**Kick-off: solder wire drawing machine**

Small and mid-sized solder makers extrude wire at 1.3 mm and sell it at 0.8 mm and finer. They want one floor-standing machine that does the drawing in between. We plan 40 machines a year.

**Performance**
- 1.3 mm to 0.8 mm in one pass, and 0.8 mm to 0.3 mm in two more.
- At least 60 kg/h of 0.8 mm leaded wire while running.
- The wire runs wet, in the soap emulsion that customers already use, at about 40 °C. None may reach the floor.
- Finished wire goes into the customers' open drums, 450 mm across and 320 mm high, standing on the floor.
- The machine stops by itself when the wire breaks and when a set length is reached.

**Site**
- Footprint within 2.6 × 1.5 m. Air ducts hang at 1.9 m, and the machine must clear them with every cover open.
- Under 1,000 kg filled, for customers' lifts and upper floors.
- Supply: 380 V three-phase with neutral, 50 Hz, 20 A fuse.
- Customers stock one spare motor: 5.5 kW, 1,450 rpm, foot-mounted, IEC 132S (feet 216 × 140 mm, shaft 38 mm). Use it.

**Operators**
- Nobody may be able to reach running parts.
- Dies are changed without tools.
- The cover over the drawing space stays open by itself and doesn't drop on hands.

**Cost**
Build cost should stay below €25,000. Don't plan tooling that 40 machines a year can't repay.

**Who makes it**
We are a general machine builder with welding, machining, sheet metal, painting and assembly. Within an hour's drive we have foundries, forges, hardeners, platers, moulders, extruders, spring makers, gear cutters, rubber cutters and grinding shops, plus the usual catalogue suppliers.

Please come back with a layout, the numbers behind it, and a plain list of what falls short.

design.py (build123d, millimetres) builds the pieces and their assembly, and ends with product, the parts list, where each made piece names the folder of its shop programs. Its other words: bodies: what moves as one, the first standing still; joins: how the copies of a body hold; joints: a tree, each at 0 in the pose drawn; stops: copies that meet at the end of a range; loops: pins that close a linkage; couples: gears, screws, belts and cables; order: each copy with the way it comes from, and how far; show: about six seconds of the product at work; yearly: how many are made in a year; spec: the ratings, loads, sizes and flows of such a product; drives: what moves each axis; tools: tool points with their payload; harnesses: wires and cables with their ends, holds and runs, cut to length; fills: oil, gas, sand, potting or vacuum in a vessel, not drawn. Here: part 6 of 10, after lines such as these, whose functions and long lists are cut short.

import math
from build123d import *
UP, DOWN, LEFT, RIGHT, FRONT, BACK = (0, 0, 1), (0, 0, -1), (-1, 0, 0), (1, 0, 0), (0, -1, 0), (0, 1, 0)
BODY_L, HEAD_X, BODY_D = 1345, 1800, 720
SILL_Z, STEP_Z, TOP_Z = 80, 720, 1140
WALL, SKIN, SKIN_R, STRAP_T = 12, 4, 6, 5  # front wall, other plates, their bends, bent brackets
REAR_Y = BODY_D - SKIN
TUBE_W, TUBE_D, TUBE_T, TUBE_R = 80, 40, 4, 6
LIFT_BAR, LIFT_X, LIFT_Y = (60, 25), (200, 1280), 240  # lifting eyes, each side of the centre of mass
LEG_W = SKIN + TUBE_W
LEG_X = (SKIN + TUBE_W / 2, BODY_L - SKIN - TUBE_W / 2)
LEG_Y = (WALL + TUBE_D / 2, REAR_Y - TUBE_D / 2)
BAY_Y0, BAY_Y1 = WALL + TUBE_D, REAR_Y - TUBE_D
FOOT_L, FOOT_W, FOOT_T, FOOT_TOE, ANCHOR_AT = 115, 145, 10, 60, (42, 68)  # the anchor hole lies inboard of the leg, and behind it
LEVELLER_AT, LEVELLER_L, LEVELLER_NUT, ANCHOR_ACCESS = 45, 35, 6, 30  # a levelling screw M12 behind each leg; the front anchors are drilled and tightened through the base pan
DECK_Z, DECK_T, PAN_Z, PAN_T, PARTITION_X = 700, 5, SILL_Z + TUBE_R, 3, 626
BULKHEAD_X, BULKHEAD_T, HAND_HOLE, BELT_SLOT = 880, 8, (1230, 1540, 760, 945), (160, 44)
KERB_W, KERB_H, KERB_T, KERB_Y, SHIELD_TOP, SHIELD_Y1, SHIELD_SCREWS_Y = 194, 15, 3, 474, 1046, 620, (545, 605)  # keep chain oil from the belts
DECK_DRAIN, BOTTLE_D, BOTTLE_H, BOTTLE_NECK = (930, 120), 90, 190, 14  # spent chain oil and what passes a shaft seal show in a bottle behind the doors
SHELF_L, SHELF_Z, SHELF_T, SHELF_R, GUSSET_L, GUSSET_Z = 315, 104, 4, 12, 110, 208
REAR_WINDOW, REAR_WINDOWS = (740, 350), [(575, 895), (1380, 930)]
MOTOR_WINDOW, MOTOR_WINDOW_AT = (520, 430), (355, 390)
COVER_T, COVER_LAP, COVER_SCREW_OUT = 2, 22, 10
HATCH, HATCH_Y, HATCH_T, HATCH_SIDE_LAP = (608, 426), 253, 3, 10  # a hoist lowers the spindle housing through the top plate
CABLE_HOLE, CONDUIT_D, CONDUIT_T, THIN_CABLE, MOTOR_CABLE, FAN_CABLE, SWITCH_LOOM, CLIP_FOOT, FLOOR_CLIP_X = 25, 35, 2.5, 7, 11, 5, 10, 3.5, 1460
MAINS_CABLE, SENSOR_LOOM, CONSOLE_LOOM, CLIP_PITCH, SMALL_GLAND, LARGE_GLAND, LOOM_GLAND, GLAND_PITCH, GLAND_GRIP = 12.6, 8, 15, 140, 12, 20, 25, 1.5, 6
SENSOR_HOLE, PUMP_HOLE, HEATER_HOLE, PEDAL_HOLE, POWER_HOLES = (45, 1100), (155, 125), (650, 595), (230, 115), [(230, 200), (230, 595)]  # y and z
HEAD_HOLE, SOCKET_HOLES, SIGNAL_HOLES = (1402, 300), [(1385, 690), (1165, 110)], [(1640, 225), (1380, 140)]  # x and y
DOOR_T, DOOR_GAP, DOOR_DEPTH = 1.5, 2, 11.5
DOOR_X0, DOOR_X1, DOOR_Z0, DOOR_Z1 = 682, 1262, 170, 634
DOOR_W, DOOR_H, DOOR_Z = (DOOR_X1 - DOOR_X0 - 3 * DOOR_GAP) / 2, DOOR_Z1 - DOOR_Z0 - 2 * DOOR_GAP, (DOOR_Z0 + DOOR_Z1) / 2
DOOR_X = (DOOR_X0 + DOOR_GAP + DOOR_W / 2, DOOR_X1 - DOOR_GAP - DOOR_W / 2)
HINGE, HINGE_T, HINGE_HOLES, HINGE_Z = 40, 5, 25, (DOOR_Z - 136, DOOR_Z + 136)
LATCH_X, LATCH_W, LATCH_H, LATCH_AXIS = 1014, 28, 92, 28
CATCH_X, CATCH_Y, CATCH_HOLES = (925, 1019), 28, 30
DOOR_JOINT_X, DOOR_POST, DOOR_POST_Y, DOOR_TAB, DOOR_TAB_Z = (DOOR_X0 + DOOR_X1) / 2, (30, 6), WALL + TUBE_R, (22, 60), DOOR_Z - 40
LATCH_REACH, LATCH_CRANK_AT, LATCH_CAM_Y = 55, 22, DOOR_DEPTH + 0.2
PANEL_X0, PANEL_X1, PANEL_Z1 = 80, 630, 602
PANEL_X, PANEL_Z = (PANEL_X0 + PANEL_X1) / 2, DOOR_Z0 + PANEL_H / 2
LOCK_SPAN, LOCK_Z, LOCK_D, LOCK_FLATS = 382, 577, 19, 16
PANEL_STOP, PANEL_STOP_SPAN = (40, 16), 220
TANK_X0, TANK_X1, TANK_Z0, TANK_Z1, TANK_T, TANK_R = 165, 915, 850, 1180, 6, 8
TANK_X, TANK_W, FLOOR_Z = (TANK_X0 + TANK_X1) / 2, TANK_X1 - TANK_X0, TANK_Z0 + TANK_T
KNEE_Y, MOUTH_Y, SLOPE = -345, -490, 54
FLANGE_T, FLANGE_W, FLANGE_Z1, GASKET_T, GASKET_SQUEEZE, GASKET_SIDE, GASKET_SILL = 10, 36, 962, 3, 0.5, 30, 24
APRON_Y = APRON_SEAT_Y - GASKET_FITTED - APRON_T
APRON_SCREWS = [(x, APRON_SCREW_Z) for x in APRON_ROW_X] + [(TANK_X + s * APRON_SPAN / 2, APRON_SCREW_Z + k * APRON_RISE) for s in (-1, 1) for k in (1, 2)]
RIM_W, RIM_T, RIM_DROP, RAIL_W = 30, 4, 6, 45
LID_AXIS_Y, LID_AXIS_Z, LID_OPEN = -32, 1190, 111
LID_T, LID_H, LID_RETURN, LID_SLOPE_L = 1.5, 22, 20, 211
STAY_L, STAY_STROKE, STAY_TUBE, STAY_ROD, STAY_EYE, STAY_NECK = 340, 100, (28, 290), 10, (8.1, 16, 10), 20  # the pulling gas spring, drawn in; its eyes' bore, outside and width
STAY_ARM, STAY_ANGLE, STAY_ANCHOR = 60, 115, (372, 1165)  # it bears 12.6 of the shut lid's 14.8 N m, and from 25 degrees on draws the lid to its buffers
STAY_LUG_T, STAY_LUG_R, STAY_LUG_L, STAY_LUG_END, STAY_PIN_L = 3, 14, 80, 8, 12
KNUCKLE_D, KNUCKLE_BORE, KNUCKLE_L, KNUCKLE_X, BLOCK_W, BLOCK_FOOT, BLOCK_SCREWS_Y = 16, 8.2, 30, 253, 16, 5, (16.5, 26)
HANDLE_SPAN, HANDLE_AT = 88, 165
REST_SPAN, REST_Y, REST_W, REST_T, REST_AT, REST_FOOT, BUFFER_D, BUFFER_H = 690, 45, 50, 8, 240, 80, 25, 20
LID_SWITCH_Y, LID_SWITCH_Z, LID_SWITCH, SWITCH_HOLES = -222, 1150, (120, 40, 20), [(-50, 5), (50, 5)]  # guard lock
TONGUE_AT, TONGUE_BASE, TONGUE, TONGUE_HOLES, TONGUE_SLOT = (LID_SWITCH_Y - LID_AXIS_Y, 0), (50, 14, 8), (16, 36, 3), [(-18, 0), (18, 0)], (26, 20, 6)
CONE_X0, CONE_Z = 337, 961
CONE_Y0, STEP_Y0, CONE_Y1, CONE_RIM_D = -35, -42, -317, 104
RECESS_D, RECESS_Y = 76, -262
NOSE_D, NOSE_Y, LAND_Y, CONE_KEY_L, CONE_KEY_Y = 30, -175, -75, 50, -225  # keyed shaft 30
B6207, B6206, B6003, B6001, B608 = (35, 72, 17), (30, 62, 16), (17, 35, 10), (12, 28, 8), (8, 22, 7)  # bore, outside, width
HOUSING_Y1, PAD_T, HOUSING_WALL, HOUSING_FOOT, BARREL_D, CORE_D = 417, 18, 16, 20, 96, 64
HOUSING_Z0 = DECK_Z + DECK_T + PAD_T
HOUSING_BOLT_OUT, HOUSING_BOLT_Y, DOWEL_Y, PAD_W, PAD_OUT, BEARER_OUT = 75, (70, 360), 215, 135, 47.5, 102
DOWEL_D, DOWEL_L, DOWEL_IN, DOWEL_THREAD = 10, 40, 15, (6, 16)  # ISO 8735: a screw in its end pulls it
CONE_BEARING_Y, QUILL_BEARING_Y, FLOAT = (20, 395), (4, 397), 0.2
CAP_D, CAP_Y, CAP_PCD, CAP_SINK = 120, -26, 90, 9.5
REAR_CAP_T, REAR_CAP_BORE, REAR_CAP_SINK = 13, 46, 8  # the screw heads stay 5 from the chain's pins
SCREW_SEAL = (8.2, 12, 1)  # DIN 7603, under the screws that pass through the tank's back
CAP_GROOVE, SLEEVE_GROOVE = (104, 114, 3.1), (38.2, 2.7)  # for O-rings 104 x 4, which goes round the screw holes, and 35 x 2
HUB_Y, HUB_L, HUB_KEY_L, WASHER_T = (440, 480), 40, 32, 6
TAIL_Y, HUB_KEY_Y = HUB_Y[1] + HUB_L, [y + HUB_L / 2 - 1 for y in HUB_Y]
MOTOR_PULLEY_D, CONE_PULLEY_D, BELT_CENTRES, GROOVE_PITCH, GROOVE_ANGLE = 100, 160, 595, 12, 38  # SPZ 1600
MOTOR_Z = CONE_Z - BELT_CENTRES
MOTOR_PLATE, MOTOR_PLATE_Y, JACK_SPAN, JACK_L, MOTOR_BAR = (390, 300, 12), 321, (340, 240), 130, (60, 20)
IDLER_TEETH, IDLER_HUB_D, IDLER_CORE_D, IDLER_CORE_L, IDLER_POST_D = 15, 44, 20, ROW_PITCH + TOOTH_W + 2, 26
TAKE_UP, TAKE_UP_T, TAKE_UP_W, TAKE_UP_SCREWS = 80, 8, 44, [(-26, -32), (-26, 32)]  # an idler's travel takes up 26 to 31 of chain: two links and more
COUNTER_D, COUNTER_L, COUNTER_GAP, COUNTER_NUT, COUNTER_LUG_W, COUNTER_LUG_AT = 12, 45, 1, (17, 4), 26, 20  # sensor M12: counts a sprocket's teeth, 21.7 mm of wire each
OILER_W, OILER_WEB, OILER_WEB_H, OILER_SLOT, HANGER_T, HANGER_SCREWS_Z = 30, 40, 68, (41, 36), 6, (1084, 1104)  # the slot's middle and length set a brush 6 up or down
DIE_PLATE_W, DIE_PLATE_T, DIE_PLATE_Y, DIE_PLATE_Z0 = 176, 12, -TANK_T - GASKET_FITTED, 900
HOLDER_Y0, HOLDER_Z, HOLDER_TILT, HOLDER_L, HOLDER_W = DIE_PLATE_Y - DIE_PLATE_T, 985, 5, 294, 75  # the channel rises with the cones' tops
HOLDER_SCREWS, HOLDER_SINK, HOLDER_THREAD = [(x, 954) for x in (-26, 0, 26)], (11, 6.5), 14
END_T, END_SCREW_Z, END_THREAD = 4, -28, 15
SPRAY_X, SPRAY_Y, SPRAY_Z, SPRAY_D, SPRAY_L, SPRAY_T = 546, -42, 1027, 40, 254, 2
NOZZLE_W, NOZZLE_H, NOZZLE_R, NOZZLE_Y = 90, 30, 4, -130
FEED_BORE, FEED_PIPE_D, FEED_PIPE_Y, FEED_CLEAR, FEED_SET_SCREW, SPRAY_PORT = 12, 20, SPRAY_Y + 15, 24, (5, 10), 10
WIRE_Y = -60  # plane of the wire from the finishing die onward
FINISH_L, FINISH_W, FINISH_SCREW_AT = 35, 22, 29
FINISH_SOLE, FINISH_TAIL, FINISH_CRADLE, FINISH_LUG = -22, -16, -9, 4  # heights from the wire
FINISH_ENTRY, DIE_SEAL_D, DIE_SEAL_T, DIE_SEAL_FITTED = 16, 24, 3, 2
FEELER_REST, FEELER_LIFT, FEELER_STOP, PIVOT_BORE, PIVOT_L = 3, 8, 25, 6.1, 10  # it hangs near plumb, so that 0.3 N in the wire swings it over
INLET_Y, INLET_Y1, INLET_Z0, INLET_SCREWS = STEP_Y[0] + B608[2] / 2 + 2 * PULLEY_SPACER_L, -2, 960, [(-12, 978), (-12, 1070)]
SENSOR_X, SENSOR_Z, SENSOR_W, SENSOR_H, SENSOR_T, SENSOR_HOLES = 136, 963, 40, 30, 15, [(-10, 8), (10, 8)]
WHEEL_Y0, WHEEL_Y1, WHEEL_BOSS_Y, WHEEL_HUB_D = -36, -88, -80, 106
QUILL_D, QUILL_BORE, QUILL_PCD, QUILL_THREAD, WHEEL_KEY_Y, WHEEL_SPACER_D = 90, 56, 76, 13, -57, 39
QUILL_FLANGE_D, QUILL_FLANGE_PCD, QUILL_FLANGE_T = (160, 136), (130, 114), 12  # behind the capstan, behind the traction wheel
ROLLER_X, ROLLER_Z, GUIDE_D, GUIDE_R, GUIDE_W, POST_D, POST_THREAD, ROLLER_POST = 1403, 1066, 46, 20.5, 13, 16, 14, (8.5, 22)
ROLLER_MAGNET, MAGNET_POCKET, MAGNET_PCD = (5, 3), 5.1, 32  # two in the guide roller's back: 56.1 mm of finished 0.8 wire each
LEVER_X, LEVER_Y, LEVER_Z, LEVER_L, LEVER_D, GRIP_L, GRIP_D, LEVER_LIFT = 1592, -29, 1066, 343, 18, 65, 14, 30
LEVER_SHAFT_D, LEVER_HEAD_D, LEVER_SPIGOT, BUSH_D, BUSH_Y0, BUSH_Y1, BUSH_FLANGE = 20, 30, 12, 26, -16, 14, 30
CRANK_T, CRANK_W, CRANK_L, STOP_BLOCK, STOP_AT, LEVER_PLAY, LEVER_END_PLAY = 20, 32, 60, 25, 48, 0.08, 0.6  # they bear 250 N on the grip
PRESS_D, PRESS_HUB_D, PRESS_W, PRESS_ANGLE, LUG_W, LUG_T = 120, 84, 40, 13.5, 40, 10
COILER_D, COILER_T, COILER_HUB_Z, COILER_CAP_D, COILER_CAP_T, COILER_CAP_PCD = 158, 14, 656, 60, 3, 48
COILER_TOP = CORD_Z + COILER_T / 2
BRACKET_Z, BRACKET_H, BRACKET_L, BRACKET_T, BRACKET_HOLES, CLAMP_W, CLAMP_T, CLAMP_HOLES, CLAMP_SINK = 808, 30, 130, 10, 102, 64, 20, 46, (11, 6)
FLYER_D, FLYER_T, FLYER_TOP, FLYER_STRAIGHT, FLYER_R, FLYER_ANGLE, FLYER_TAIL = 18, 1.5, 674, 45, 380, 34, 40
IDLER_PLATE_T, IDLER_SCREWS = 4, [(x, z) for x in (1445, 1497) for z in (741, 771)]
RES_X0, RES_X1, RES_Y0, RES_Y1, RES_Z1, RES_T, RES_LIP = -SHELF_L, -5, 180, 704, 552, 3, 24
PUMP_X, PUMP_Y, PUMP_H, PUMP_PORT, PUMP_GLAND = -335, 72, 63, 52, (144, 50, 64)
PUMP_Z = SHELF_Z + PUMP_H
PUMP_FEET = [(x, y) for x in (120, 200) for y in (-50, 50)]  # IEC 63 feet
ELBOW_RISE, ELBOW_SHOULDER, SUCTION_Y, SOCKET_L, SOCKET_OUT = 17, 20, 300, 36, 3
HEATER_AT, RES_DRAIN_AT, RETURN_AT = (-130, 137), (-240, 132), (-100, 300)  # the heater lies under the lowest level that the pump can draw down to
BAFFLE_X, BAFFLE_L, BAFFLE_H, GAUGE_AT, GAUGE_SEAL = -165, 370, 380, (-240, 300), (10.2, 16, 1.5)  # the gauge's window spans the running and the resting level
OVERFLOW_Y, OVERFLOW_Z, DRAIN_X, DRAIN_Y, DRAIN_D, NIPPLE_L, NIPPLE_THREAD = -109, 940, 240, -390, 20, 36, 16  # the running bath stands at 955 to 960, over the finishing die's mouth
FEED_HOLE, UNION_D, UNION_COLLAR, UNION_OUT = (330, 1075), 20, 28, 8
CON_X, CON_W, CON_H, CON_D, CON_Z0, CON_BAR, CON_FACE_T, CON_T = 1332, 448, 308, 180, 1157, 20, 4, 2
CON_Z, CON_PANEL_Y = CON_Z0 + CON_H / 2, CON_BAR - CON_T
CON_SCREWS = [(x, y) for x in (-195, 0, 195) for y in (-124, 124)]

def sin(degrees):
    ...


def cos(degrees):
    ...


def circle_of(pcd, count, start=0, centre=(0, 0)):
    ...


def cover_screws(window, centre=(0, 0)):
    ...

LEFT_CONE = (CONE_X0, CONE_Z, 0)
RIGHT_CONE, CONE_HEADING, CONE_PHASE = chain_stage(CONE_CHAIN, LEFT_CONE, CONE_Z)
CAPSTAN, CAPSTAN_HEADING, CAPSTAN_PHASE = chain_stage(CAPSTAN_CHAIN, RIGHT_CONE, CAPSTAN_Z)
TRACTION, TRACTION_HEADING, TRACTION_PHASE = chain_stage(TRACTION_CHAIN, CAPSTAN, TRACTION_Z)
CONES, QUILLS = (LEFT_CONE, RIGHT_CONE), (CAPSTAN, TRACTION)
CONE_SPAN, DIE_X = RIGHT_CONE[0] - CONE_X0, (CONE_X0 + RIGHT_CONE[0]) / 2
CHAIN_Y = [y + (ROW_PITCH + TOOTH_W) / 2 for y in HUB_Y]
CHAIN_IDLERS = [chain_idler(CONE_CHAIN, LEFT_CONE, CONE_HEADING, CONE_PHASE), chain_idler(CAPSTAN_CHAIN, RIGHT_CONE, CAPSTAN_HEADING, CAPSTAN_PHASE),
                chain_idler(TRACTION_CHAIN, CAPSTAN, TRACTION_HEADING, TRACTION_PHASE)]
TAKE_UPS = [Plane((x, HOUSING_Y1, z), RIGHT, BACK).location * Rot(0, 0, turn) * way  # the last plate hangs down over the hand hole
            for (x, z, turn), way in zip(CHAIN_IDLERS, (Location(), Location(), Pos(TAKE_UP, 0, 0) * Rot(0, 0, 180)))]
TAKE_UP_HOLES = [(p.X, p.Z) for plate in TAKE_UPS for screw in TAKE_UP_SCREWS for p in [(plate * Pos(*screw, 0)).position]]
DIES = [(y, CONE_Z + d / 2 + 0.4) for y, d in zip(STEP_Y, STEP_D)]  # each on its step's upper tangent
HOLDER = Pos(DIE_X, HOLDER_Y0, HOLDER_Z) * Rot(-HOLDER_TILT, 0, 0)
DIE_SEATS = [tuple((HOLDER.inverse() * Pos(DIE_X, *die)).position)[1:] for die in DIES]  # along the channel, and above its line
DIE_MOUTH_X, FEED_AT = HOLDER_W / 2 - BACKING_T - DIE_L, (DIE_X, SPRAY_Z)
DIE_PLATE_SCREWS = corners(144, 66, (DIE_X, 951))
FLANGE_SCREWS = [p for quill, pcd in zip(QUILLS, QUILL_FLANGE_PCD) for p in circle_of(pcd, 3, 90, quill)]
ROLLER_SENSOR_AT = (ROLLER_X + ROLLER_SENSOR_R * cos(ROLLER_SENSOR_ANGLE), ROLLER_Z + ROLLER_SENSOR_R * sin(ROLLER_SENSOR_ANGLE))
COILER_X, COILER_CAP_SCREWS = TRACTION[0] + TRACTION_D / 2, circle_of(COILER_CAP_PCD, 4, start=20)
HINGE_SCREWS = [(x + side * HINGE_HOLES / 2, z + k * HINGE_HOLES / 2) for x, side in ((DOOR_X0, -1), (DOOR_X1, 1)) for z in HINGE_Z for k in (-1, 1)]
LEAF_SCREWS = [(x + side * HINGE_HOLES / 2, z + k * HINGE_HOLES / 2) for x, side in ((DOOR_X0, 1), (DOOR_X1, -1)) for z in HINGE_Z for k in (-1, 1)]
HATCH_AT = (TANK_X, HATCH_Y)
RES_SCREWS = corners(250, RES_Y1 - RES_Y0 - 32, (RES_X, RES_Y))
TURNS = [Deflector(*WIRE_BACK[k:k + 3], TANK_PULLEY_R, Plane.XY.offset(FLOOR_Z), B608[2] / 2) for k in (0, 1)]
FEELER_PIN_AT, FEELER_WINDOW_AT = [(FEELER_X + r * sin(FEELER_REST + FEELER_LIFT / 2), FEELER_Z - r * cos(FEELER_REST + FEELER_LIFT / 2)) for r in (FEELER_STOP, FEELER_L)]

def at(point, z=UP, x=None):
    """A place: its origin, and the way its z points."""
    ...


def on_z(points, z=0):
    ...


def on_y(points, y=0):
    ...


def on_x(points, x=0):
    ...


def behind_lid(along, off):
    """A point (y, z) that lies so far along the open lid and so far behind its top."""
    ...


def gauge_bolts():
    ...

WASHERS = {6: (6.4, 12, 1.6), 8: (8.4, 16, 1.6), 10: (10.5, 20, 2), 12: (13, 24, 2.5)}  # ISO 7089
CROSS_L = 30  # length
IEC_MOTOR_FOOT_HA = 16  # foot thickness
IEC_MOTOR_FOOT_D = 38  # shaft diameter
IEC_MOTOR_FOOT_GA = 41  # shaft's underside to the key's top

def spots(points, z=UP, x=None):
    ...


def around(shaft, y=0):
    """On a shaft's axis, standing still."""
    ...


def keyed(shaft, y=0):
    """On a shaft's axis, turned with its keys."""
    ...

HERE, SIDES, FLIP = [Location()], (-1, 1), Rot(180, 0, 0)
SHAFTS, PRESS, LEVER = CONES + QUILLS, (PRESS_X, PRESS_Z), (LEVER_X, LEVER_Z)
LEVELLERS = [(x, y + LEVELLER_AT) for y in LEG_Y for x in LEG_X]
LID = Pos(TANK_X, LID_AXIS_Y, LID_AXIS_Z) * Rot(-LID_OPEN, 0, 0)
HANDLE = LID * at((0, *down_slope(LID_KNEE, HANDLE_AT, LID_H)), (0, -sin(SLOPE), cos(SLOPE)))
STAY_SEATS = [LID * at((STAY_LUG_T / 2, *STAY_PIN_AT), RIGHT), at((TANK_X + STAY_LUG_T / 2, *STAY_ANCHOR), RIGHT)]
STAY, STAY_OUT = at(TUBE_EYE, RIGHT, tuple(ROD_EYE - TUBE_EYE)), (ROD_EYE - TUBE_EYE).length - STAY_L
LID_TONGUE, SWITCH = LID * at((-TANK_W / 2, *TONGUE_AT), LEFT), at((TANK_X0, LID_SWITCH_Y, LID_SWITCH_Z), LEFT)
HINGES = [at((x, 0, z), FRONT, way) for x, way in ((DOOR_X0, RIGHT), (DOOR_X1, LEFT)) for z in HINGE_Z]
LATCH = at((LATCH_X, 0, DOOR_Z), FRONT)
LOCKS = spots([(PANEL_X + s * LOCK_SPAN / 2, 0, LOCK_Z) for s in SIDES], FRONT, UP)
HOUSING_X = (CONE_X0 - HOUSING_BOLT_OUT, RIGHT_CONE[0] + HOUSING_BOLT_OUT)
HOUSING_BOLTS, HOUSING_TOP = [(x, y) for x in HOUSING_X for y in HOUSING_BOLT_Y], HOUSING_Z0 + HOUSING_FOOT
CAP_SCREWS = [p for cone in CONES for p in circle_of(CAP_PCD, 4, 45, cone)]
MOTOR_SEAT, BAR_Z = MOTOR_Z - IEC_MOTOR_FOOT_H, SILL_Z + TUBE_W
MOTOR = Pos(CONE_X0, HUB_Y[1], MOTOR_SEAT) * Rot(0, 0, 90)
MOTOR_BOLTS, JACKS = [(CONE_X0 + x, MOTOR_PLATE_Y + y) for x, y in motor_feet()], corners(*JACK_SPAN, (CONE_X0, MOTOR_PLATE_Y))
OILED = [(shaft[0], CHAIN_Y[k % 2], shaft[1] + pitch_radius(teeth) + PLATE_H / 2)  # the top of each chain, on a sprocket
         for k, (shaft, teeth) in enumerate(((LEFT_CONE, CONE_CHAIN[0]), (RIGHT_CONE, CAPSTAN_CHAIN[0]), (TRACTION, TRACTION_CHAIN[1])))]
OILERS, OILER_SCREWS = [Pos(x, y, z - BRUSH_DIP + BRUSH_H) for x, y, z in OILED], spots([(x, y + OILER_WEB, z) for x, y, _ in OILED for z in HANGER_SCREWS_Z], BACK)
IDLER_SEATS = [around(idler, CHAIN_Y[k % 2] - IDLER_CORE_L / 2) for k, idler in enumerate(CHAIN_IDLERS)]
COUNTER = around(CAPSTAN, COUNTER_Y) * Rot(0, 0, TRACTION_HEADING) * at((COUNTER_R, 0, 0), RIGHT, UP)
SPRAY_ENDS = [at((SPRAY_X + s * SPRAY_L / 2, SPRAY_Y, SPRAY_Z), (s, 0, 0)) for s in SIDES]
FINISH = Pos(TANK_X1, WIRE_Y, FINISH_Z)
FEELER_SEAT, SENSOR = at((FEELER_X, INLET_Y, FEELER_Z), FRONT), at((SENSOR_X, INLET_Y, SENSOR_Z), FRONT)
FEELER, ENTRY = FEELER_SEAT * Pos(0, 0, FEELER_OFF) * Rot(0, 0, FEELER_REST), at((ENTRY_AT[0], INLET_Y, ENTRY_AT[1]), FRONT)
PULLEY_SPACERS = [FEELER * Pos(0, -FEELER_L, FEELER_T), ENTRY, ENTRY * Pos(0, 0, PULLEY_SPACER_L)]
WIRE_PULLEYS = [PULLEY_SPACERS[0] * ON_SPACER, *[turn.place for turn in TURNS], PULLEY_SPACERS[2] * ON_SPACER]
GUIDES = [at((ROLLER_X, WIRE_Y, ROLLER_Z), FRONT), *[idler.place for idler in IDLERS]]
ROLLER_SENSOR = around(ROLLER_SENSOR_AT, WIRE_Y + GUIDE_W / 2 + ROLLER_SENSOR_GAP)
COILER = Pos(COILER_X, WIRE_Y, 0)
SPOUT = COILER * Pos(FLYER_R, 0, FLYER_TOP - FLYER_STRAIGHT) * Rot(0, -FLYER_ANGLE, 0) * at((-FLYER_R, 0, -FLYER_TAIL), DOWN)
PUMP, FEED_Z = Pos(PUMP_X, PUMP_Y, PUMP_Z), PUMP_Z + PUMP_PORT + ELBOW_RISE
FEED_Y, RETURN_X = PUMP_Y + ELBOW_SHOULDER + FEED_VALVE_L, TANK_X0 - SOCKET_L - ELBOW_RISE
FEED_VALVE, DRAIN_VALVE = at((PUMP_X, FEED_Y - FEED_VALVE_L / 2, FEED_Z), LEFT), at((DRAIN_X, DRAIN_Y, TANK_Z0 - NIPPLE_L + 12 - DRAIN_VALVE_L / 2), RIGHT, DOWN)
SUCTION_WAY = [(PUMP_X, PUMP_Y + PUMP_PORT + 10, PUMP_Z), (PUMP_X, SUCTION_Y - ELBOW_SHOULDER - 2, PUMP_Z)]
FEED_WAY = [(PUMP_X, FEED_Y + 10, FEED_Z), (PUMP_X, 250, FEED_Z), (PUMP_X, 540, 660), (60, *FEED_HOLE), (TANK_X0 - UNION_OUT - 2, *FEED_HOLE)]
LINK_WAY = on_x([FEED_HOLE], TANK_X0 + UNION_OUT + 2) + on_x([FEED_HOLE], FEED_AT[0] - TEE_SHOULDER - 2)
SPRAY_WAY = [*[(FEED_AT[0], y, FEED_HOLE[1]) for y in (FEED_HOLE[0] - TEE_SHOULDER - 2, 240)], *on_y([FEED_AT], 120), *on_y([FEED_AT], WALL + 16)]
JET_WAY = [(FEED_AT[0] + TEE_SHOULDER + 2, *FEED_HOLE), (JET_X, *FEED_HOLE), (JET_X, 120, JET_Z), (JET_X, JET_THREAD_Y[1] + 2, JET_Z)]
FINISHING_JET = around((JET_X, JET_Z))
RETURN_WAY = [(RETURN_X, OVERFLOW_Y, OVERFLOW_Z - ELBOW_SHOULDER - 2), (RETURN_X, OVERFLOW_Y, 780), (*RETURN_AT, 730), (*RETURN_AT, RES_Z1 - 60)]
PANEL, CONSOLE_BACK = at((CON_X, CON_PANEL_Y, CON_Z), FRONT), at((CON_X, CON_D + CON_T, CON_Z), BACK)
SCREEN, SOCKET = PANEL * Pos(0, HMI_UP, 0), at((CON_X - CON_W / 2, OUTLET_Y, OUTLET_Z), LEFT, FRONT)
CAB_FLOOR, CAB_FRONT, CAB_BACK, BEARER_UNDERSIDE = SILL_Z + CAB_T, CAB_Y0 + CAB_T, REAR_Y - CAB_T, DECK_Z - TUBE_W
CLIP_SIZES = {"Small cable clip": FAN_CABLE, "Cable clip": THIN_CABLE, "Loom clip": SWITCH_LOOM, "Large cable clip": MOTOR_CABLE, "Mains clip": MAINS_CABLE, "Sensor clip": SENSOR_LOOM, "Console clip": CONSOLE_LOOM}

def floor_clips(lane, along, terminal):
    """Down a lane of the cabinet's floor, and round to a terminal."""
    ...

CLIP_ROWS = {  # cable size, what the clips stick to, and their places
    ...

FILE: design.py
    "signal ceiling": (FAN_CABLE, "Right side", spots(on_z([(1600, 420), (1610, 335)], STEP_Z), DOWN, BACK)),
    "signal wall": (SWITCH_LOOM, "Front wall", spots([(1490, WALL, z) for z in (880, 980)], BACK, UP)),
    "mains floor": (MAINS_CABLE, "Cabinet shell", spots([(x, y, CAB_FLOOR) for x, y in ((1425, 305), (1440, 440))], UP, BACK)),
    "motor bearer": (MOTOR_CABLE, "Bearer-1", [at((CONE_X0 - BEARER_OUT, POWER_HOLES[1][0], BEARER_UNDERSIDE), DOWN)]),
    "motor front": (MOTOR_CABLE, "Cabinet shell", [at((1430, CAB_FRONT, 450), BACK, UP)]),
    "pump pan": (THIN_CABLE, "Base pan", spots([(CLIP_PITCH * k - 20, PUMP_HOLE[0] + 15 * k, PAN_Z + PAN_T) for k in (1, 2, 3)])),
    "pump floor": (THIN_CABLE, "Cabinet shell", floor_clips(1500, [480], 564)),
    "heater reservoir": (THIN_CABLE, "Reservoir shell", spots(on_y([(HEATER_AT[0], 267), (-105, 395), (-80, 520)], RES_Y1), BACK, UP)),
    "heater side": (THIN_CABLE, "Left side", spots([(SKIN, 535 - CLIP_PITCH * k, HEATER_HOLE[1]) for k in range(2)], RIGHT)),
    "heater bearer": (THIN_CABLE, "Bearer-1", [at((CONE_X0 - BEARER_OUT, 200, BEARER_UNDERSIDE), DOWN)]),
    "heater front": (THIN_CABLE, "Cabinet shell", [at((1385, CAB_FRONT, 450), BACK, UP)]),
    "heater floor": (THIN_CABLE, "Cabinet shell", floor_clips(1522, [480], 586)),
    "lower fan floor": (FAN_CABLE, "Cabinet shell", floor_clips(1544, [330, 430, 530], 608)),
    "upper fan front": (FAN_CABLE, "Cabinet shell", spots([(1600, CAB_FRONT, z) for z in (370, 270, 170)], BACK, UP)),
    "upper fan floor": (FAN_CABLE, "Cabinet shell", floor_clips(1566, [290, 430, 570], 630)),
    "pedal pan": (THIN_CABLE, "Base pan", spots([(800 + CLIP_PITCH * k, PEDAL_HOLE[0], PAN_Z + PAN_T) for k in range(4)])),
    "socket floor": (THIN_CABLE, "Cabinet shell", [at((FLOOR_CLIP_X, 652, CAB_FLOOR))]),
    "socket back": (THIN_CABLE, "Cabinet back", spots(on_y([(1510, 185), (1480, 325), (1440, 460), (1400, 595)], CAB_BACK), FRONT, UP)),
    "socket step": (THIN_CABLE, "Right side", [at((SOCKET_HOLES[0][0], 600, STEP_Z + SKIN), UP, BACK)]),
    "socket bulkhead": (THIN_CABLE, "Bulkhead", spots([(1210, HOUSING_Y1 - BULKHEAD_T, z) for z in (900, 1040)], FRONT, UP)),
    "socket top": (THIN_CABLE, "Top plate", spots(on_z([(SOCKET_HOLES[1][0], 210), (1210, 330)], TOP_Z - SKIN), DOWN, BACK)),
    "socket console": (THIN_CABLE, "Console shell", [at((CON_X - CON_W / 2 + CON_T, SOCKET_HOLES[1][1], 1315), RIGHT, UP)]),
}


def clips_of(name):
    """Row and place of each copy of this size of clip."""
    return [(row, place) for row, (d, _, places) in CLIP_ROWS.items() if d == CLIP_SIZES[name] for place in places]


PLACES = {
    # Frame
    "Front wall": HERE,
    "Rear wall": [Pos(0, REAR_Y, 0)],
    "Left side": HERE,
    "Right side": HERE,
    "Top plate": [Pos(0, 0, TOP_Z - SKIN)],
    "Deck": [Pos(0, 0, DECK_Z)],
    "Belt kerb": [Pos(CONE_X0, 0, DECK_Z + DECK_T)],
    "Belt shield": [Pos(CONE_X0, 0, DECK_Z + DECK_T)],
    "Shield screw": [at((CONE_X0 + s * (KERB_W / 2 + COVER_T), y, DECK_Z + DECK_T + KERB_H / 2), (s, 0, 0)) for s in SIDES for y in SHIELD_SCREWS_Y],
    "Catch bottle": [Pos(*DECK_DRAIN, DECK_Z - NIPPLE_L + BOTTLE_NECK - 2)],
    "Base pan": [Pos(0, 0, PAN_Z)],
    "Partition": [Pos(PARTITION_X, 0, 0)],
    "Bulkhead": [Pos(0, HOUSING_Y1, 0)],
    "Leg": [Pos(x, y, FOOT_T) for y in LEG_Y for x in LEG_X],
    "Foot": [Pos(x, y, 0) * hand for y in LEG_Y for x, hand in zip(LEG_X, (Location(), Pos(0, 0, FOOT_T) * Rot(0, 180, 0)))],
    "Levelling screw": spots(on_z(LEVELLERS, LEVELLER_L)),
    "Levelling nut": spots(on_z(LEVELLERS, FOOT_T)),
    "Rail": spots([(LEG_W, LEG_Y[0], SILL_Z + TUBE_W / 2), (LEG_W, LEG_Y[1], SILL_Z + TUBE_W / 2), (LEG_W, LEG_Y[1], DECK_Z - TUBE_W / 2)], RIGHT, DOWN),
    "Door rail": [at((LEG_W, LEG_Y[0], DECK_Z - TUBE_W / 2), RIGHT, DOWN)],
    "Bearer": spots([(cone[0] + s * BEARER_OUT, BAY_Y0, DECK_Z - TUBE_W / 2) for cone, s in zip(CONES, SIDES)], BACK, UP),
    "Motor bar": [Pos(CONE_X0 + s * JACK_SPAN[0] / 2, 0, BAR_Z) for s in SIDES],
    "Housing pad": [Pos(cone[0] + s * PAD_OUT, DOWEL_Y, DECK_Z + DECK_T) * Rot(0, 0, 90 - 90 * s) for cone, s in zip(CONES, SIDES)],
    "Lifting beam": [Pos(x, 0, TOP_Z - SKIN) for x in LIFT_X],
    "Eye bolt": [Pos(x, LIFT_Y, TOP_Z) for x in LIFT_X],
    "Conduit": spots(on_x(POWER_HOLES, PARTITION_X + PAN_T), RIGHT),
    "Shelf": HERE,
    # Doors and covers
    "Left door": [at((DOOR_X[0], 0, DOOR_Z), FRONT)],
    "Right door": [at((DOOR_X[1], 0, DOOR_Z), FRONT)],
    "Door post": [Pos(DOOR_JOINT_X, DOOR_POST_Y, BAR_Z)],
    "Door tab": [Pos(DOOR_JOINT_X, 0, DOOR_TAB_Z)],
    "Fixed leaf": HINGES,
    "Door leaf": HINGES,
    "Hinge screw": spots(on_y(HINGE_SCREWS, -HINGE_T), FRONT),
    "Leaf screw": spots(on_y(LEAF_SCREWS, -HINGE_T), FRONT),
    "Leaf nut": spots(on_y(LEAF_SCREWS, DOOR_T), BACK),
    "Latch case": [LATCH],
    "Latch clamp": [LATCH],
    "Latch handle": [LATCH * Pos(0, LATCH_AXIS, 0)],
    "Latch cam": [LATCH * Pos(0, LATCH_AXIS, -LATCH_CAM_Y) * Rot(0, 0, 180)],
    "Door catch": [Pos(x, 0, DECK_Z - TUBE_W) for x in CATCH_X],
    "Catch screw": spots([(x + s * CATCH_HOLES / 2, CATCH_Y, DECK_Z - TUBE_W - 13) for x in CATCH_X for s in SIDES], DOWN),
    "Louvred panel": [at((PANEL_X, 0, PANEL_Z), FRONT)],
    "Panel hook": spots([(PANEL_X + s * LOCK_SPAN / 2, WALL, DOOR_Z0) for s in SIDES], FRONT),
    "Panel stop": spots([(PANEL_X + s * PANEL_STOP_SPAN / 2, WALL, z) for s in SIDES for z in (DOOR_Z0, PANEL_Z1)], BACK),
    "Panel lock barrel": LOCKS,
    "Panel lock nut": [lock * Pos(0, 0, -DOOR_T - 3) for lock in LOCKS],
    "Panel lock plug": LOCKS,
    "Panel lock cam": [lock * Pos(0, 0, -WALL - 0.1) for lock in LOCKS],
    "Lock keys": LOCKS,
    "Chain cover": spots(on_y(REAR_WINDOWS, BODY_D), BACK),
    "Motor cover": spots(on_y([MOTOR_WINDOW_AT], BODY_D), BACK),
    "Cover screw": spots(on_y([p for centre in REAR_WINDOWS for p in cover_screws(REAR_WINDOW, centre)] + cover_screws(MOTOR_WINDOW, MOTOR_WINDOW_AT), BODY_D + COVER_T), BACK),
    "Hatch cover": [Pos(*HATCH_AT, TOP_Z)],
    "Hatch screw": spots(on_z(cover_screws(HATCH, HATCH_AT), TOP_Z + HATCH_T)),
    # Tank and lid
    "Tank shell": HERE,
    "Tank back": HERE,
    "Hinge rail": [Pos(TANK_X, 0, TANK_Z1)],
    "Tank rim": [Pos(TANK_X0 + TANK_T, 0, 0), Pos(TANK_X1 - TANK_T - RIM_W, 0, 0)],
    "Apron flange": [Pos(0, MOUTH_Y, 0)],
    "Apron gasket": HERE,
    "Apron": HERE,
    "Apron screw": spots(on_y(APRON_SCREWS, APRON_Y), FRONT),
    "Lid": [LID],
    "Right cheek": [LID],
    "Left cheek": [LID],
    "Lid trim": [LID],
    "Lid rib": [LID],
    "Lid knuckle": [LID * at((s * (KNUCKLE_X + 0.25), 0, 0), (s, 0, 0)) for s in SIDES],
    "Hinge block": [Pos(TANK_X + s * (KNUCKLE_X - BLOCK_W / 2), LID_AXIS_Y, LID_AXIS_Z) for s in SIDES],
    "Block screw": spots([(TANK_X + s * (KNUCKLE_X - BLOCK_W / 2), LID_AXIS_Y + y, TANK_Z1 + BLOCK_FOOT) for s in SIDES for y in BLOCK_SCREWS_Y]),
    "Lid pivot": [at((TANK_X + s * (KNUCKLE_X + KNUCKLE_L), LID_AXIS_Y, LID_AXIS_Z), (s, 0, 0)) for s in SIDES],
    "Lid handle": [HANDLE],
    "Handle screw": [HANDLE * Pos(s * HANDLE_SPAN / 2, 0, -LID_T) * FLIP for s in SIDES],
    "Lid rest": [Pos(TANK_X + s * REST_SPAN / 2, 0, 0) for s in SIDES],
    "Buffer": spots([(TANK_X + s * REST_SPAN / 2, *behind_lid(REST_AT, BUFFER_H)) for s in SIDES], (0, -sin(LID_OPEN), -cos(LID_OPEN))),
    "Stay lug": [Pos(TANK_X, *STAY_ANCHOR)],
    "Gas spring tube": [STAY],
    "Gas spring rod": [STAY * Pos(STAY_L + STAY_OUT, 0, 0)],
    "Stay washer": STAY_SEATS,
    "Stay pin": [seat * Pos(0, 0, STAY_PIN_L) for seat in STAY_SEATS],
    "Stay nut": [seat * Pos(0, 0, -STAY_LUG_T) * FLIP for seat in STAY_SEATS],
    "Lid switch": [SWITCH],
    "Switch screw": [SWITCH * Pos(*p, LID_SWITCH[2]) for p in SWITCH_HOLES],
    "Lid tongue": [LID_TONGUE],
    "Tongue screw": [LID_TONGUE * Pos(*p, TONGUE_BASE[2]) for p in TONGUE_HOLES],
    "Tongue nut": [LID_TONGUE * Pos(*p, -LID_T) * FLIP for p in TONGUE_HOLES],
    # Cones and their spindles
    "Spindle housing": [Pos(DIE_X, 0, CONE_Z)],
    "Housing washer": spots(on_z(HOUSING_BOLTS, HOUSING_TOP)),
    "Housing bolt": spots(on_z(HOUSING_BOLTS, HOUSING_TOP + WASHERS[12][2])),
    "Housing dowel": spots([(x, DOWEL_Y, HOUSING_Z0 - DOWEL_IN) for x in HOUSING_X]),
    "Cone shaft": [keyed(cone) for cone in CONES],
    "Cone bearing inner": [around(cone, y) for y in CONE_BEARING_Y for cone in CONES],
    "Cone bearing outer": [around(cone, y) for y in CONE_BEARING_Y for cone in CONES],
    "Seal cap": [around(cone) for cone in CONES],
    "Cap O-ring": [around(cone, -TANK_T - CAP_GROOVE[2] / 2) for cone in CONES],
    "Lip seal": [around(cone, CAP_Y) for cone in CONES],
    "Screw seal": spots(on_y(CAP_SCREWS, CAP_Y + CAP_SINK) + on_y(DIE_PLATE_SCREWS, HOLDER_Y0), FRONT),
    "Seal cap screw": spots(on_y(CAP_SCREWS, CAP_Y + CAP_SINK - SCREW_SEAL[2]), FRONT),
    "Slinger": [keyed(cone) for cone in CONES],
    "Sleeve O-ring": [keyed(cone, CONE_Y0 + SLEEVE_GROOVE[1] / 2) for cone in CONES],
    "Cone key": [keyed(cone, CONE_KEY_Y) for cone in CONES],
    "Cone": [keyed(cone) for cone in CONES],
    "End washer": [around(shaft, TAIL_Y) for shaft in SHAFTS] + [around(cone, RECESS_Y - WASHER_T) for cone in CONES],
    "End bolt": spots(on_y(SHAFTS, TAIL_Y + WASHER_T), BACK) + spots(on_y(CONES, RECESS_Y - WASHER_T), FRONT),
    "Rear cap": [around(cone, HOUSING_Y1) for cone in CONES],
    "Rear cap screw": spots(on_y(CAP_SCREWS, HOUSING_Y1 + REAR_CAP_T - REAR_CAP_SINK), BACK),
    "Cone spacer": [around(cone, CONE_BEARING_Y[1] + B6207[2]) for cone in CONES],
    # Belt and chain drive
    "Motor housing": [MOTOR],
    "Motor cowl": [MOTOR],
    "Motor shaft": [MOTOR],
    "Motor plate": [Pos(CONE_X0, MOTOR_PLATE_Y, MOTOR_SEAT)],
    "Jack stud": spots(on_z(JACKS, BAR_Z - MOTOR_BAR[1] + JACK_L)),
    "Jack nut": spots(on_z(JACKS, MOTOR_SEAT - MOTOR_PLATE[2]), DOWN) + spots(on_z(JACKS, MOTOR_SEAT)),
    "Motor washer": spots(on_z(MOTOR_BOLTS, MOTOR_SEAT + IEC_MOTOR_FOOT_HA)),
    "Motor bolt": spots(on_z(MOTOR_BOLTS, MOTOR_SEAT - MOTOR_PLATE[2]), DOWN),
    "Motor nut": spots(on_z(MOTOR_BOLTS, MOTOR_SEAT + IEC_MOTOR_FOOT_HA + WASHERS[10][2])),
    "Motor pulley": [at((CONE_X0, HUB_Y[1], MOTOR_Z), BACK, UP)],
    "Motor set screw": [Pos(CONE_X0, HUB_Y[1] + HUB_L + 20, MOTOR_Z + IEC_MOTOR_FOOT_GA - IEC_MOTOR_FOOT_D / 2 + 12)],
    "Cone pulley": [keyed(LEFT_CONE, HUB_Y[1])],
    "V-belt": spots([(CONE_X0, HUB_Y[1] + HUB_L / 2 + k * GROOVE_PITCH, CONE_Z) for k in (-1, 0, 1)], BACK, DOWN),
    "Large key": [keyed(cone, y) for y in HUB_KEY_Y for cone in CONES],
    "Small key": [keyed(quill, y) for y in (WHEEL_KEY_Y, *HUB_KEY_Y) for quill in QUILLS][:-1],
    "Cone sprocket": [keyed(cone, HUB_Y[0]) for cone in CONES],
    "Take-off sprocket": [keyed(RIGHT_CONE, HUB_Y[1])],
    "Capstan sprocket": [keyed(CAPSTAN, HUB_Y[1])],
    "Relay sprocket": [keyed(CAPSTAN, HUB_Y[0])],
    "Traction sprocket": [keyed(TRACTION, HUB_Y[0])],

    "Cone chain": [around(LEFT_CONE, CHAIN_Y[0]) * Rot(0, 0, CONE_HEADING)],
    "Capstan chain": [around(RIGHT_CONE, CHAIN_Y[1]) * Rot(0, 0, CAPSTAN_HEADING)],
    "Traction chain": [around(CAPSTAN, CHAIN_Y[0]) * Rot(0, 0, TRACTION_HEADING)],
    "Take-up plate": TAKE_UPS,
    "Take-up screw": spots(on_y(TAKE_UP_HOLES, HOUSING_Y1 + TAKE_UP_T), BACK),
    "Take-up nut": [keyed(idler, HOUSING_Y1) for idler in CHAIN_IDLERS],
    "Short take-up post": [around(idler, HOUSING_Y1 + TAKE_UP_T) for idler in CHAIN_IDLERS[::2]],
    "Long take-up post": [around(CHAIN_IDLERS[1], HOUSING_Y1 + TAKE_UP_T)],
    "Idler core": IDLER_SEATS,
    "Idler sprocket": [keyed(idler, HUB_Y[k % 2]) for k, idler in enumerate(CHAIN_IDLERS)],
    "Take-up washer": [seat * Pos(0, 0, IDLER_CORE_L) for seat in IDLER_SEATS],
    "Short take-up bolt": [seat * Pos(0, 0, IDLER_CORE_L + WASHERS[10][2]) for seat in IDLER_SEATS[::2]],
    "Long take-up bolt": [IDLER_SEATS[1] * Pos(0, 0, IDLER_CORE_L + WASHERS[10][2])],
    "Oiler hanger": [Pos(x, y + OILER_WEB - SKIN, 0) for x, y, _ in OILED],
    "Oiler bracket": OILERS,
    "Oiler washer": OILER_SCREWS,
    "Oiler screw": [seat * Pos(0, 0, WASHERS[6][2]) for seat in OILER_SCREWS],
    "Chain oiler": [oiler * Pos(0, 0, SKIN) for oiler in OILERS],
    "Oil brush": [oiler * Rot(0, 0, turn) for oiler, turn in zip(OILERS, (0, 0, 180))],
    "Counter lug": [COUNTER * Pos(0, 0, COUNTER_LUG_AT)],
    "Count sensor": [COUNTER],
    "Sensor nut": [COUNTER * Pos(0, 0, COUNTER_LUG_AT) * FLIP, COUNTER * Pos(0, 0, COUNTER_LUG_AT + SKIN), around(ROLLER_SENSOR_AT, WALL)],
    # Dies, guides and spray bar
    "Die plate": [Pos(DIE_X, DIE_PLATE_Y, 0)],
    "Die plate gasket": [Pos(DIE_X, GASKET_SQUEEZE / 2 - TANK_T, 0)],
    "Die plate screw": spots(on_y(DIE_PLATE_SCREWS, HOLDER_Y0 - SCREW_SEAL[2]), FRONT),
    "Die holder": [HOLDER],
    "Holder screw": spots([(DIE_X + x, DIE_PLATE_Y - HOLDER_SINK[1], z) for x, z in HOLDER_SCREWS], BACK),
    "Die": [HOLDER * seat for seat in spots(on_x(DIE_SEATS, DIE_MOUTH_X), RIGHT)],
    "Die end plate": [HOLDER * Pos(0, -HOLDER_L, 0)],
    "End plate screw": [HOLDER * at((0, -HOLDER_L - END_T, END_SCREW_Z), FRONT)],
    "Finishing ledge": [FINISH * Pos(0, 0, FINISH_SOLE)],
    "Finishing holder": [FINISH],
    "Finishing die": [FINISH * at((DIE_SEAL_FITTED, 0, 0), RIGHT)],
    "Die seal": [FINISH * at((0, 0, 0), RIGHT)],
    "Finishing screw": [FINISH * Pos(FINISH_SCREW_AT, 0, FINISH_TAIL)],
    "Front tank post": [TURNS[0].place * Pos(0, 0, -B608[2] / 2)],
    "Rear tank post": [TURNS[1].place * Pos(0, 0, -B608[2] / 2)],
    "Wire pulley": WIRE_PULLEYS[:3],
    "Entry pulley": WIRE_PULLEYS[3:],
    "Wire bearing inner": [pulley * Pos(0, 0, -B608[2] / 2) for pulley in WIRE_PULLEYS[::3]],
    "Wire bearing outer": [pulley * Pos(0, 0, -B608[2] / 2) for pulley in WIRE_PULLEYS[::3]],
    "Tank bearing inner": [turn.place * Pos(0, 0, -B608[2] / 2) for turn in TURNS],
    "Tank bearing outer": [turn.place * Pos(0, 0, -B608[2] / 2) for turn in TURNS],
    "Wire circlip": [pulley * Pos(0, 0, B608[2] / 2 + 0.05) for pulley in WIRE_PULLEYS],
    "Pulley spacer": PULLEY_SPACERS,
    "Tank pulley screw": [turn.place * Pos(0, 0, B608[2] / 2) for turn in TURNS],
    "Feeler screw": [WIRE_PULLEYS[0] * Pos(0, 0, B608[2] / 2)],
    "Entry screw": [WIRE_PULLEYS[3] * Pos(0, 0, B608[2] / 2)],
    "Entry nut": [ENTRY * Pos(0, 0, -STRAP_T) * FLIP],
    "Eyelet": spots(on_x(DIES[:1], TANK_X0), LEFT),
    "Inlet bracket": HERE,
    "Inlet screw": spots(on_x(INLET_SCREWS, TANK_X0 - STRAP_T), LEFT),
    "Feeler": [FEELER],
    "Feeler pivot": [FEELER_SEAT * Pos(0, 0, PIVOT_L)],
    "Feeler washer": [FEELER_SEAT * Pos(0, 0, z) for z in (0, PIVOT_L - 2 * WASHERS[6][2])],
    "Feeler stop": spots(on_y([FEELER_PIN_AT], INLET_Y + STRAP_T), FRONT),
    "Break sensor": [SENSOR],
    "Sensor screw": [SENSOR * Pos(*p, SENSOR_T) for p in SENSOR_HOLES],
    "Spray bar": [Pos(SPRAY_X, SPRAY_Y, SPRAY_Z)],
    "Spray bar end": SPRAY_ENDS,
    "Spray bar plug": SPRAY_ENDS,
    "Spray set screw": [Pos(DIE_X, DIE_PLATE_Y - DIE_PLATE_T / 2, SPRAY_Z + (FEED_PIPE_D - 0.1) / 2 + FEED_SET_SCREW[1])],
    "Nozzle": [Pos(DIE_X, SPRAY_Y, SPRAY_Z)],
    "Nozzle plate": [at((DIE_X, NOZZLE_Y, SPRAY_Z), FRONT)],
    "Feed pipe": [around(FEED_AT)],
    "Finishing jet": [FINISHING_JET],
    "Jet seal": [FINISHING_JET * Pos(0, 0, -TANK_T) * FLIP],
    "Jet nut": [FINISHING_JET * Pos(0, 0, WALL)],
    # Capstan, traction wheel and pressure lever
    "Quill": [around(quill) for quill in QUILLS],
    "Quill flange": [around(CAPSTAN)],
    "Traction flange": [around(TRACTION)],
    "Quill screw": spots(on_y([p for quill in QUILLS for p in circle_of(QUILL_PCD, 4, 45, quill)], -QUILL_FLANGE_T / 2), FRONT),
    "Flange screw": spots(on_y(FLANGE_SCREWS, -QUILL_FLANGE_T / 2), FRONT),
    "Wheel shaft": [keyed(quill) for quill in QUILLS],
    "Quill bearing inner": [around(quill, y) for y in QUILL_BEARING_Y for quill in QUILLS],
    "Quill bearing outer": [around(quill, y) for y in QUILL_BEARING_Y for quill in QUILLS],
    "Quill circlip": [around(quill, QUILL_BEARING_Y[1] + B6206[2] + FLOAT) for quill in QUILLS],
    "Quill spacer": [around(quill, QUILL_BEARING_Y[1] + B6206[2]) for quill in QUILLS],
    "Wheel spacer": [around(CAPSTAN, WHEEL_Y0), around(TRACTION, HUB_Y[1])],
    "Cord pulley": [keyed(TRACTION)],
    "Cord set screw": [keyed(TRACTION) * at((-B6206[0] / 2 - 10, 0, WHEEL_Y0 + 3.7), LEFT)],
    "Wheel hub": [keyed(quill) for quill in QUILLS],
    "Capstan ring": [keyed(CAPSTAN)],
    "Traction ring": [keyed(TRACTION)],
    "Hub washer": spots(on_y(QUILLS, WHEEL_BOSS_Y), FRONT),
    "Hub screw": spots(on_y(QUILLS, WHEEL_BOSS_Y - WASHER_T), FRONT),
    "Roller post": [at((ROLLER_X, 0, ROLLER_Z), FRONT)],
    "Guide pulley": GUIDES,
    "Guide bearing inner": [guide * Pos(0, 0, -B608[2] / 2) for guide in GUIDES],
    "Guide bearing outer": [guide * Pos(0, 0, -B608[2] / 2) for guide in GUIDES],
    "Guide circlip": [guide * Pos(0, 0, B608[2] / 2 + 0.05) for guide in GUIDES],
    "Roller screw": [GUIDES[0] * Pos(0, 0, B608[2] / 2)],
    "Roller magnet": [GUIDES[0] * Pos(*p, -GUIDE_W / 2) for p in circle_of(MAGNET_PCD, 2)],
    "Roller sensor": [ROLLER_SENSOR],
    "Lever bush": [around(LEVER)],
    "Lever shaft": [around(LEVER)],
    "Lever hub": [around(LEVER)],
    "Lever": [at((LEVER_X, LEVER_Y, LEVER_Z), RIGHT)],
    "Lever lug": spots(on_y([PRESS], LEVER_Y + LUG_T / 2), FRONT),
    "Wheel axle": [around(PRESS)],
    "Lever crank": [around(LEVER, BUSH_Y1 + LEVER_END_PLAY / 2)],
    "Crank pin": [at((LEVER_X, LEVER_Y, LEVER_Z + CROSS_L / 2))],
    "Lever stop": [around(LEVER, WALL) * Rot(0, 0, -LEVER_LIFT) * Pos((CRANK_W + STOP_BLOCK) / 2, STOP_AT, 0)],
    "Lever magnet": [at((LEVER_X + CRANK_W / 2, BUSH_Y1 + LEVER_END_PLAY / 2 + CRANK_T / 2, LEVER_Z - STOP_AT), LEFT)],
    "Pressure hub": [around(PRESS, WIRE_Y)],
    "Pressure tyre": [around(PRESS, WIRE_Y)],
    "Pressure cap": [around(PRESS, WIRE_Y - PRESS_W / 2)],
    "Wheel bearing inner": [around(PRESS, y) for y in (WIRE_Y, WIRE_Y - B6001[2])],
    "Wheel bearing outer": [around(PRESS, y) for y in (WIRE_Y, WIRE_Y - B6001[2])],
    "Wheel circlip": [around(PRESS, WIRE_Y - B6001[2] - 1.05)],
    # Coiler
    "Coiler bracket": [Pos(COILER_X, 0, BRACKET_Z)],
    "Bracket screw": spots([(COILER_X + s * BRACKET_HOLES / 2, -BRACKET_T, BRACKET_Z) for s in SIDES], FRONT),
    "Coiler clamp": [COILER * Pos(0, 0, BRACKET_Z)],
    "Clamp screw": spots([(COILER_X + s * CLAMP_HOLES / 2, WIRE_Y - CLAMP_T + CLAMP_SINK[1], BRACKET_Z) for s in SIDES], FRONT),
    "Coiler spindle": [COILER],
    "Coiler bearing inner": [COILER * Pos(0, 0, COILER_TOP - k * B6003[2]) for k in (1, 2)],
    "Coiler bearing outer": [COILER * Pos(0, 0, COILER_TOP - k * B6003[2]) for k in (1, 2)],
    "Coiler circlip": [COILER * Pos(0, 0, COILER_TOP - 2 * B6003[2] - 1.05)],
    "Coiler pulley": [COILER],
    "Coiler cap": [COILER * Pos(0, 0, COILER_TOP)],
    "Coiler cap screw": [COILER * Pos(*p, COILER_TOP + COILER_CAP_T) for p in COILER_CAP_SCREWS],
    "Coiler tube": [COILER * Pos(0, 0, FLYER_TOP)],
    "Spout eyelet": [SPOUT],
    "Tube set screw": [COILER * at((0, FLYER_D / 2 + 8, COILER_HUB_Z + 7), BACK)],
    "Idler plate": HERE,
    "Idler plate screw": spots(on_y(IDLER_SCREWS, -IDLER_PLATE_T), FRONT),
    "Left idler post": [GUIDES[1] * Pos(0, 0, -B608[2] / 2)],
    "Right idler post": [GUIDES[2] * Pos(0, 0, -B608[2] / 2)],
    "Idler screw": [guide * Pos(0, 0, B608[2] / 2) for guide in GUIDES[1:]],
    "Round belt": HERE,
    # Lubricant circuit
    "Reservoir shell": HERE,
    "Reservoir end": [Pos(RES_X1 - RES_T, 0, 0)],
    "Suction end": [Pos(RES_X0, 0, 0)],
    "Baffle": [Pos(BAFFLE_X, 0, 0)],
    "Reservoir lid": [Pos(0, 0, RES_Z1)],
    "Weld nut": spots(on_z(RES_SCREWS, RES_Z1 - RES_T), DOWN),
    "Reservoir screw": spots(on_z(RES_SCREWS, RES_Z1 + COVER_T)),
    "Small socket": [at((RES_X0 - SOCKET_OUT, SUCTION_Y, PUMP_Z), RIGHT), *spots(on_y([RES_DRAIN_AT], RES_Y1 + SOCKET_OUT), FRONT)],
    "Large socket": [at((TANK_X0, OVERFLOW_Y, OVERFLOW_Z), LEFT), *spots(on_y([HEATER_AT], RES_Y1 + SOCKET_OUT), FRONT)],
    "Heater": [around(HEATER_AT, RES_Y1 + SOCKET_OUT) * Rot(0, 0, 180)],
    "Drain plug": [around(RES_DRAIN_AT, RES_Y1 + SOCKET_OUT)],
    "Level gauge": spots(on_y([GAUGE_AT], RES_Y1), BACK),
    "Gauge seal": spots(on_y(gauge_bolts(), RES_Y1 - RES_T), FRONT),
    "Gauge nut": spots(on_y(gauge_bolts(), RES_Y1 - RES_T - GAUGE_SEAL[2]), FRONT),
    "Strainer": [at((RES_X0 - SOCKET_OUT + SOCKET_L, SUCTION_Y, PUMP_Z), RIGHT)],
    "Suction elbow": [at((RES_X0 - SOCKET_OUT, SUCTION_Y, PUMP_Z), LEFT, FRONT)],
    "Suction hose": [at(SUCTION_WAY[0], BACK)],
    "Suction tail": [PUMP * at((0, PUMP_PORT, 0), BACK)],
    "Suction clip": [at(end, way, LEFT) * Pos(0, 0, 6) for end, way in zip(SUCTION_WAY, (BACK, FRONT))],
    "Pump head": [PUMP],
    "Pump motor": [PUMP],
    "Pump rotor": [PUMP],
    "Pump bolt": [PUMP * at((*p, -PUMP_H - SHELF_T), DOWN) for p in PUMP_FEET],
    "Pump nut": [PUMP * Pos(*p, 7 - PUMP_H) for p in PUMP_FEET],
    "Feed elbow": [PUMP * at((0, 0, PUMP_PORT), UP, BACK)],
    "Feed valve body": [FEED_VALVE],
    "Feed valve handle": [FEED_VALVE * Rot(0, 0, -90)],
    "Feed tail": [at((PUMP_X, FEED_Y, FEED_Z), BACK)],
    "Feed hose": HERE,
    "Feed clip": [at(end, way, UP) * Pos(0, 0, 6) for end, way in ((FEED_WAY[0], BACK), (FEED_WAY[-1], LEFT))],
    "Wall union": [at((TANK_X0, *FEED_HOLE), RIGHT)],
    "Link hose": [at(LINK_WAY[0], RIGHT)],
    "Link clip": [at(end, way, UP) * Pos(0, 0, 6) for end, way in zip(LINK_WAY, (RIGHT, LEFT))],
    "Hose tee": [Pos(FEED_AT[0], *FEED_HOLE)],
    "Spray hose": HERE,
    "Spray clip": [at(end, way, UP) * Pos(0, 0, 6) for end, way in ((SPRAY_WAY[0], FRONT), (SPRAY_WAY[-1], BACK))],
    "Jet hose": HERE,
    "Jet clip": [at(end, way, UP) * Pos(0, 0, 6) for end, way in ((JET_WAY[0], RIGHT), (JET_WAY[-1], BACK))],
    "Overflow elbow": [at((TANK_X0 - SOCKET_L, OVERFLOW_Y, OVERFLOW_Z), LEFT, DOWN)],
    "Return hose": HERE,
    "Return clip": [at(RETURN_WAY[0], DOWN, BACK) * Pos(0, 0, 6)],
    "Drain nipple": spots([(DRAIN_X, DRAIN_Y, TANK_Z0), (*DECK_DRAIN, DECK_Z)], DOWN),
    "Drain valve body": [DRAIN_VALVE],
    "Drain valve handle": [DRAIN_VALVE],
    # Console
    "Console plinth": [Pos(CON_X, CON_D / 2 + CON_T, CON_Z0)],
    "Console rail": [at((CON_X, CON_BAR / 2, CON_Z), FRONT, way) * Pos(0, (CON_H - CON_BAR) / 2, 0) for way in (LEFT, RIGHT)],
    "Console stile": [at((CON_X, CON_BAR / 2, CON_Z), FRONT, way) * Pos(0, (CON_W - CON_BAR) / 2, 0) for way in (UP, DOWN)],
    "Console face": spots([(CON_X, y, CON_Z) for y in (CON_BAR, CON_D - CON_FACE_T)], BACK),
    "Console shell": [Pos(CON_X, 0, CON_Z0)],
    "Control panel": [PANEL],
    "Console back": [CONSOLE_BACK],
    "Console screw": [panel * Pos(*p, 0) for panel in (PANEL, CONSOLE_BACK) for p in CON_SCREWS],
    "Touch panel": [SCREEN],
    "Touch screen": [SCREEN],
    "Touch clamp": [SCREEN],
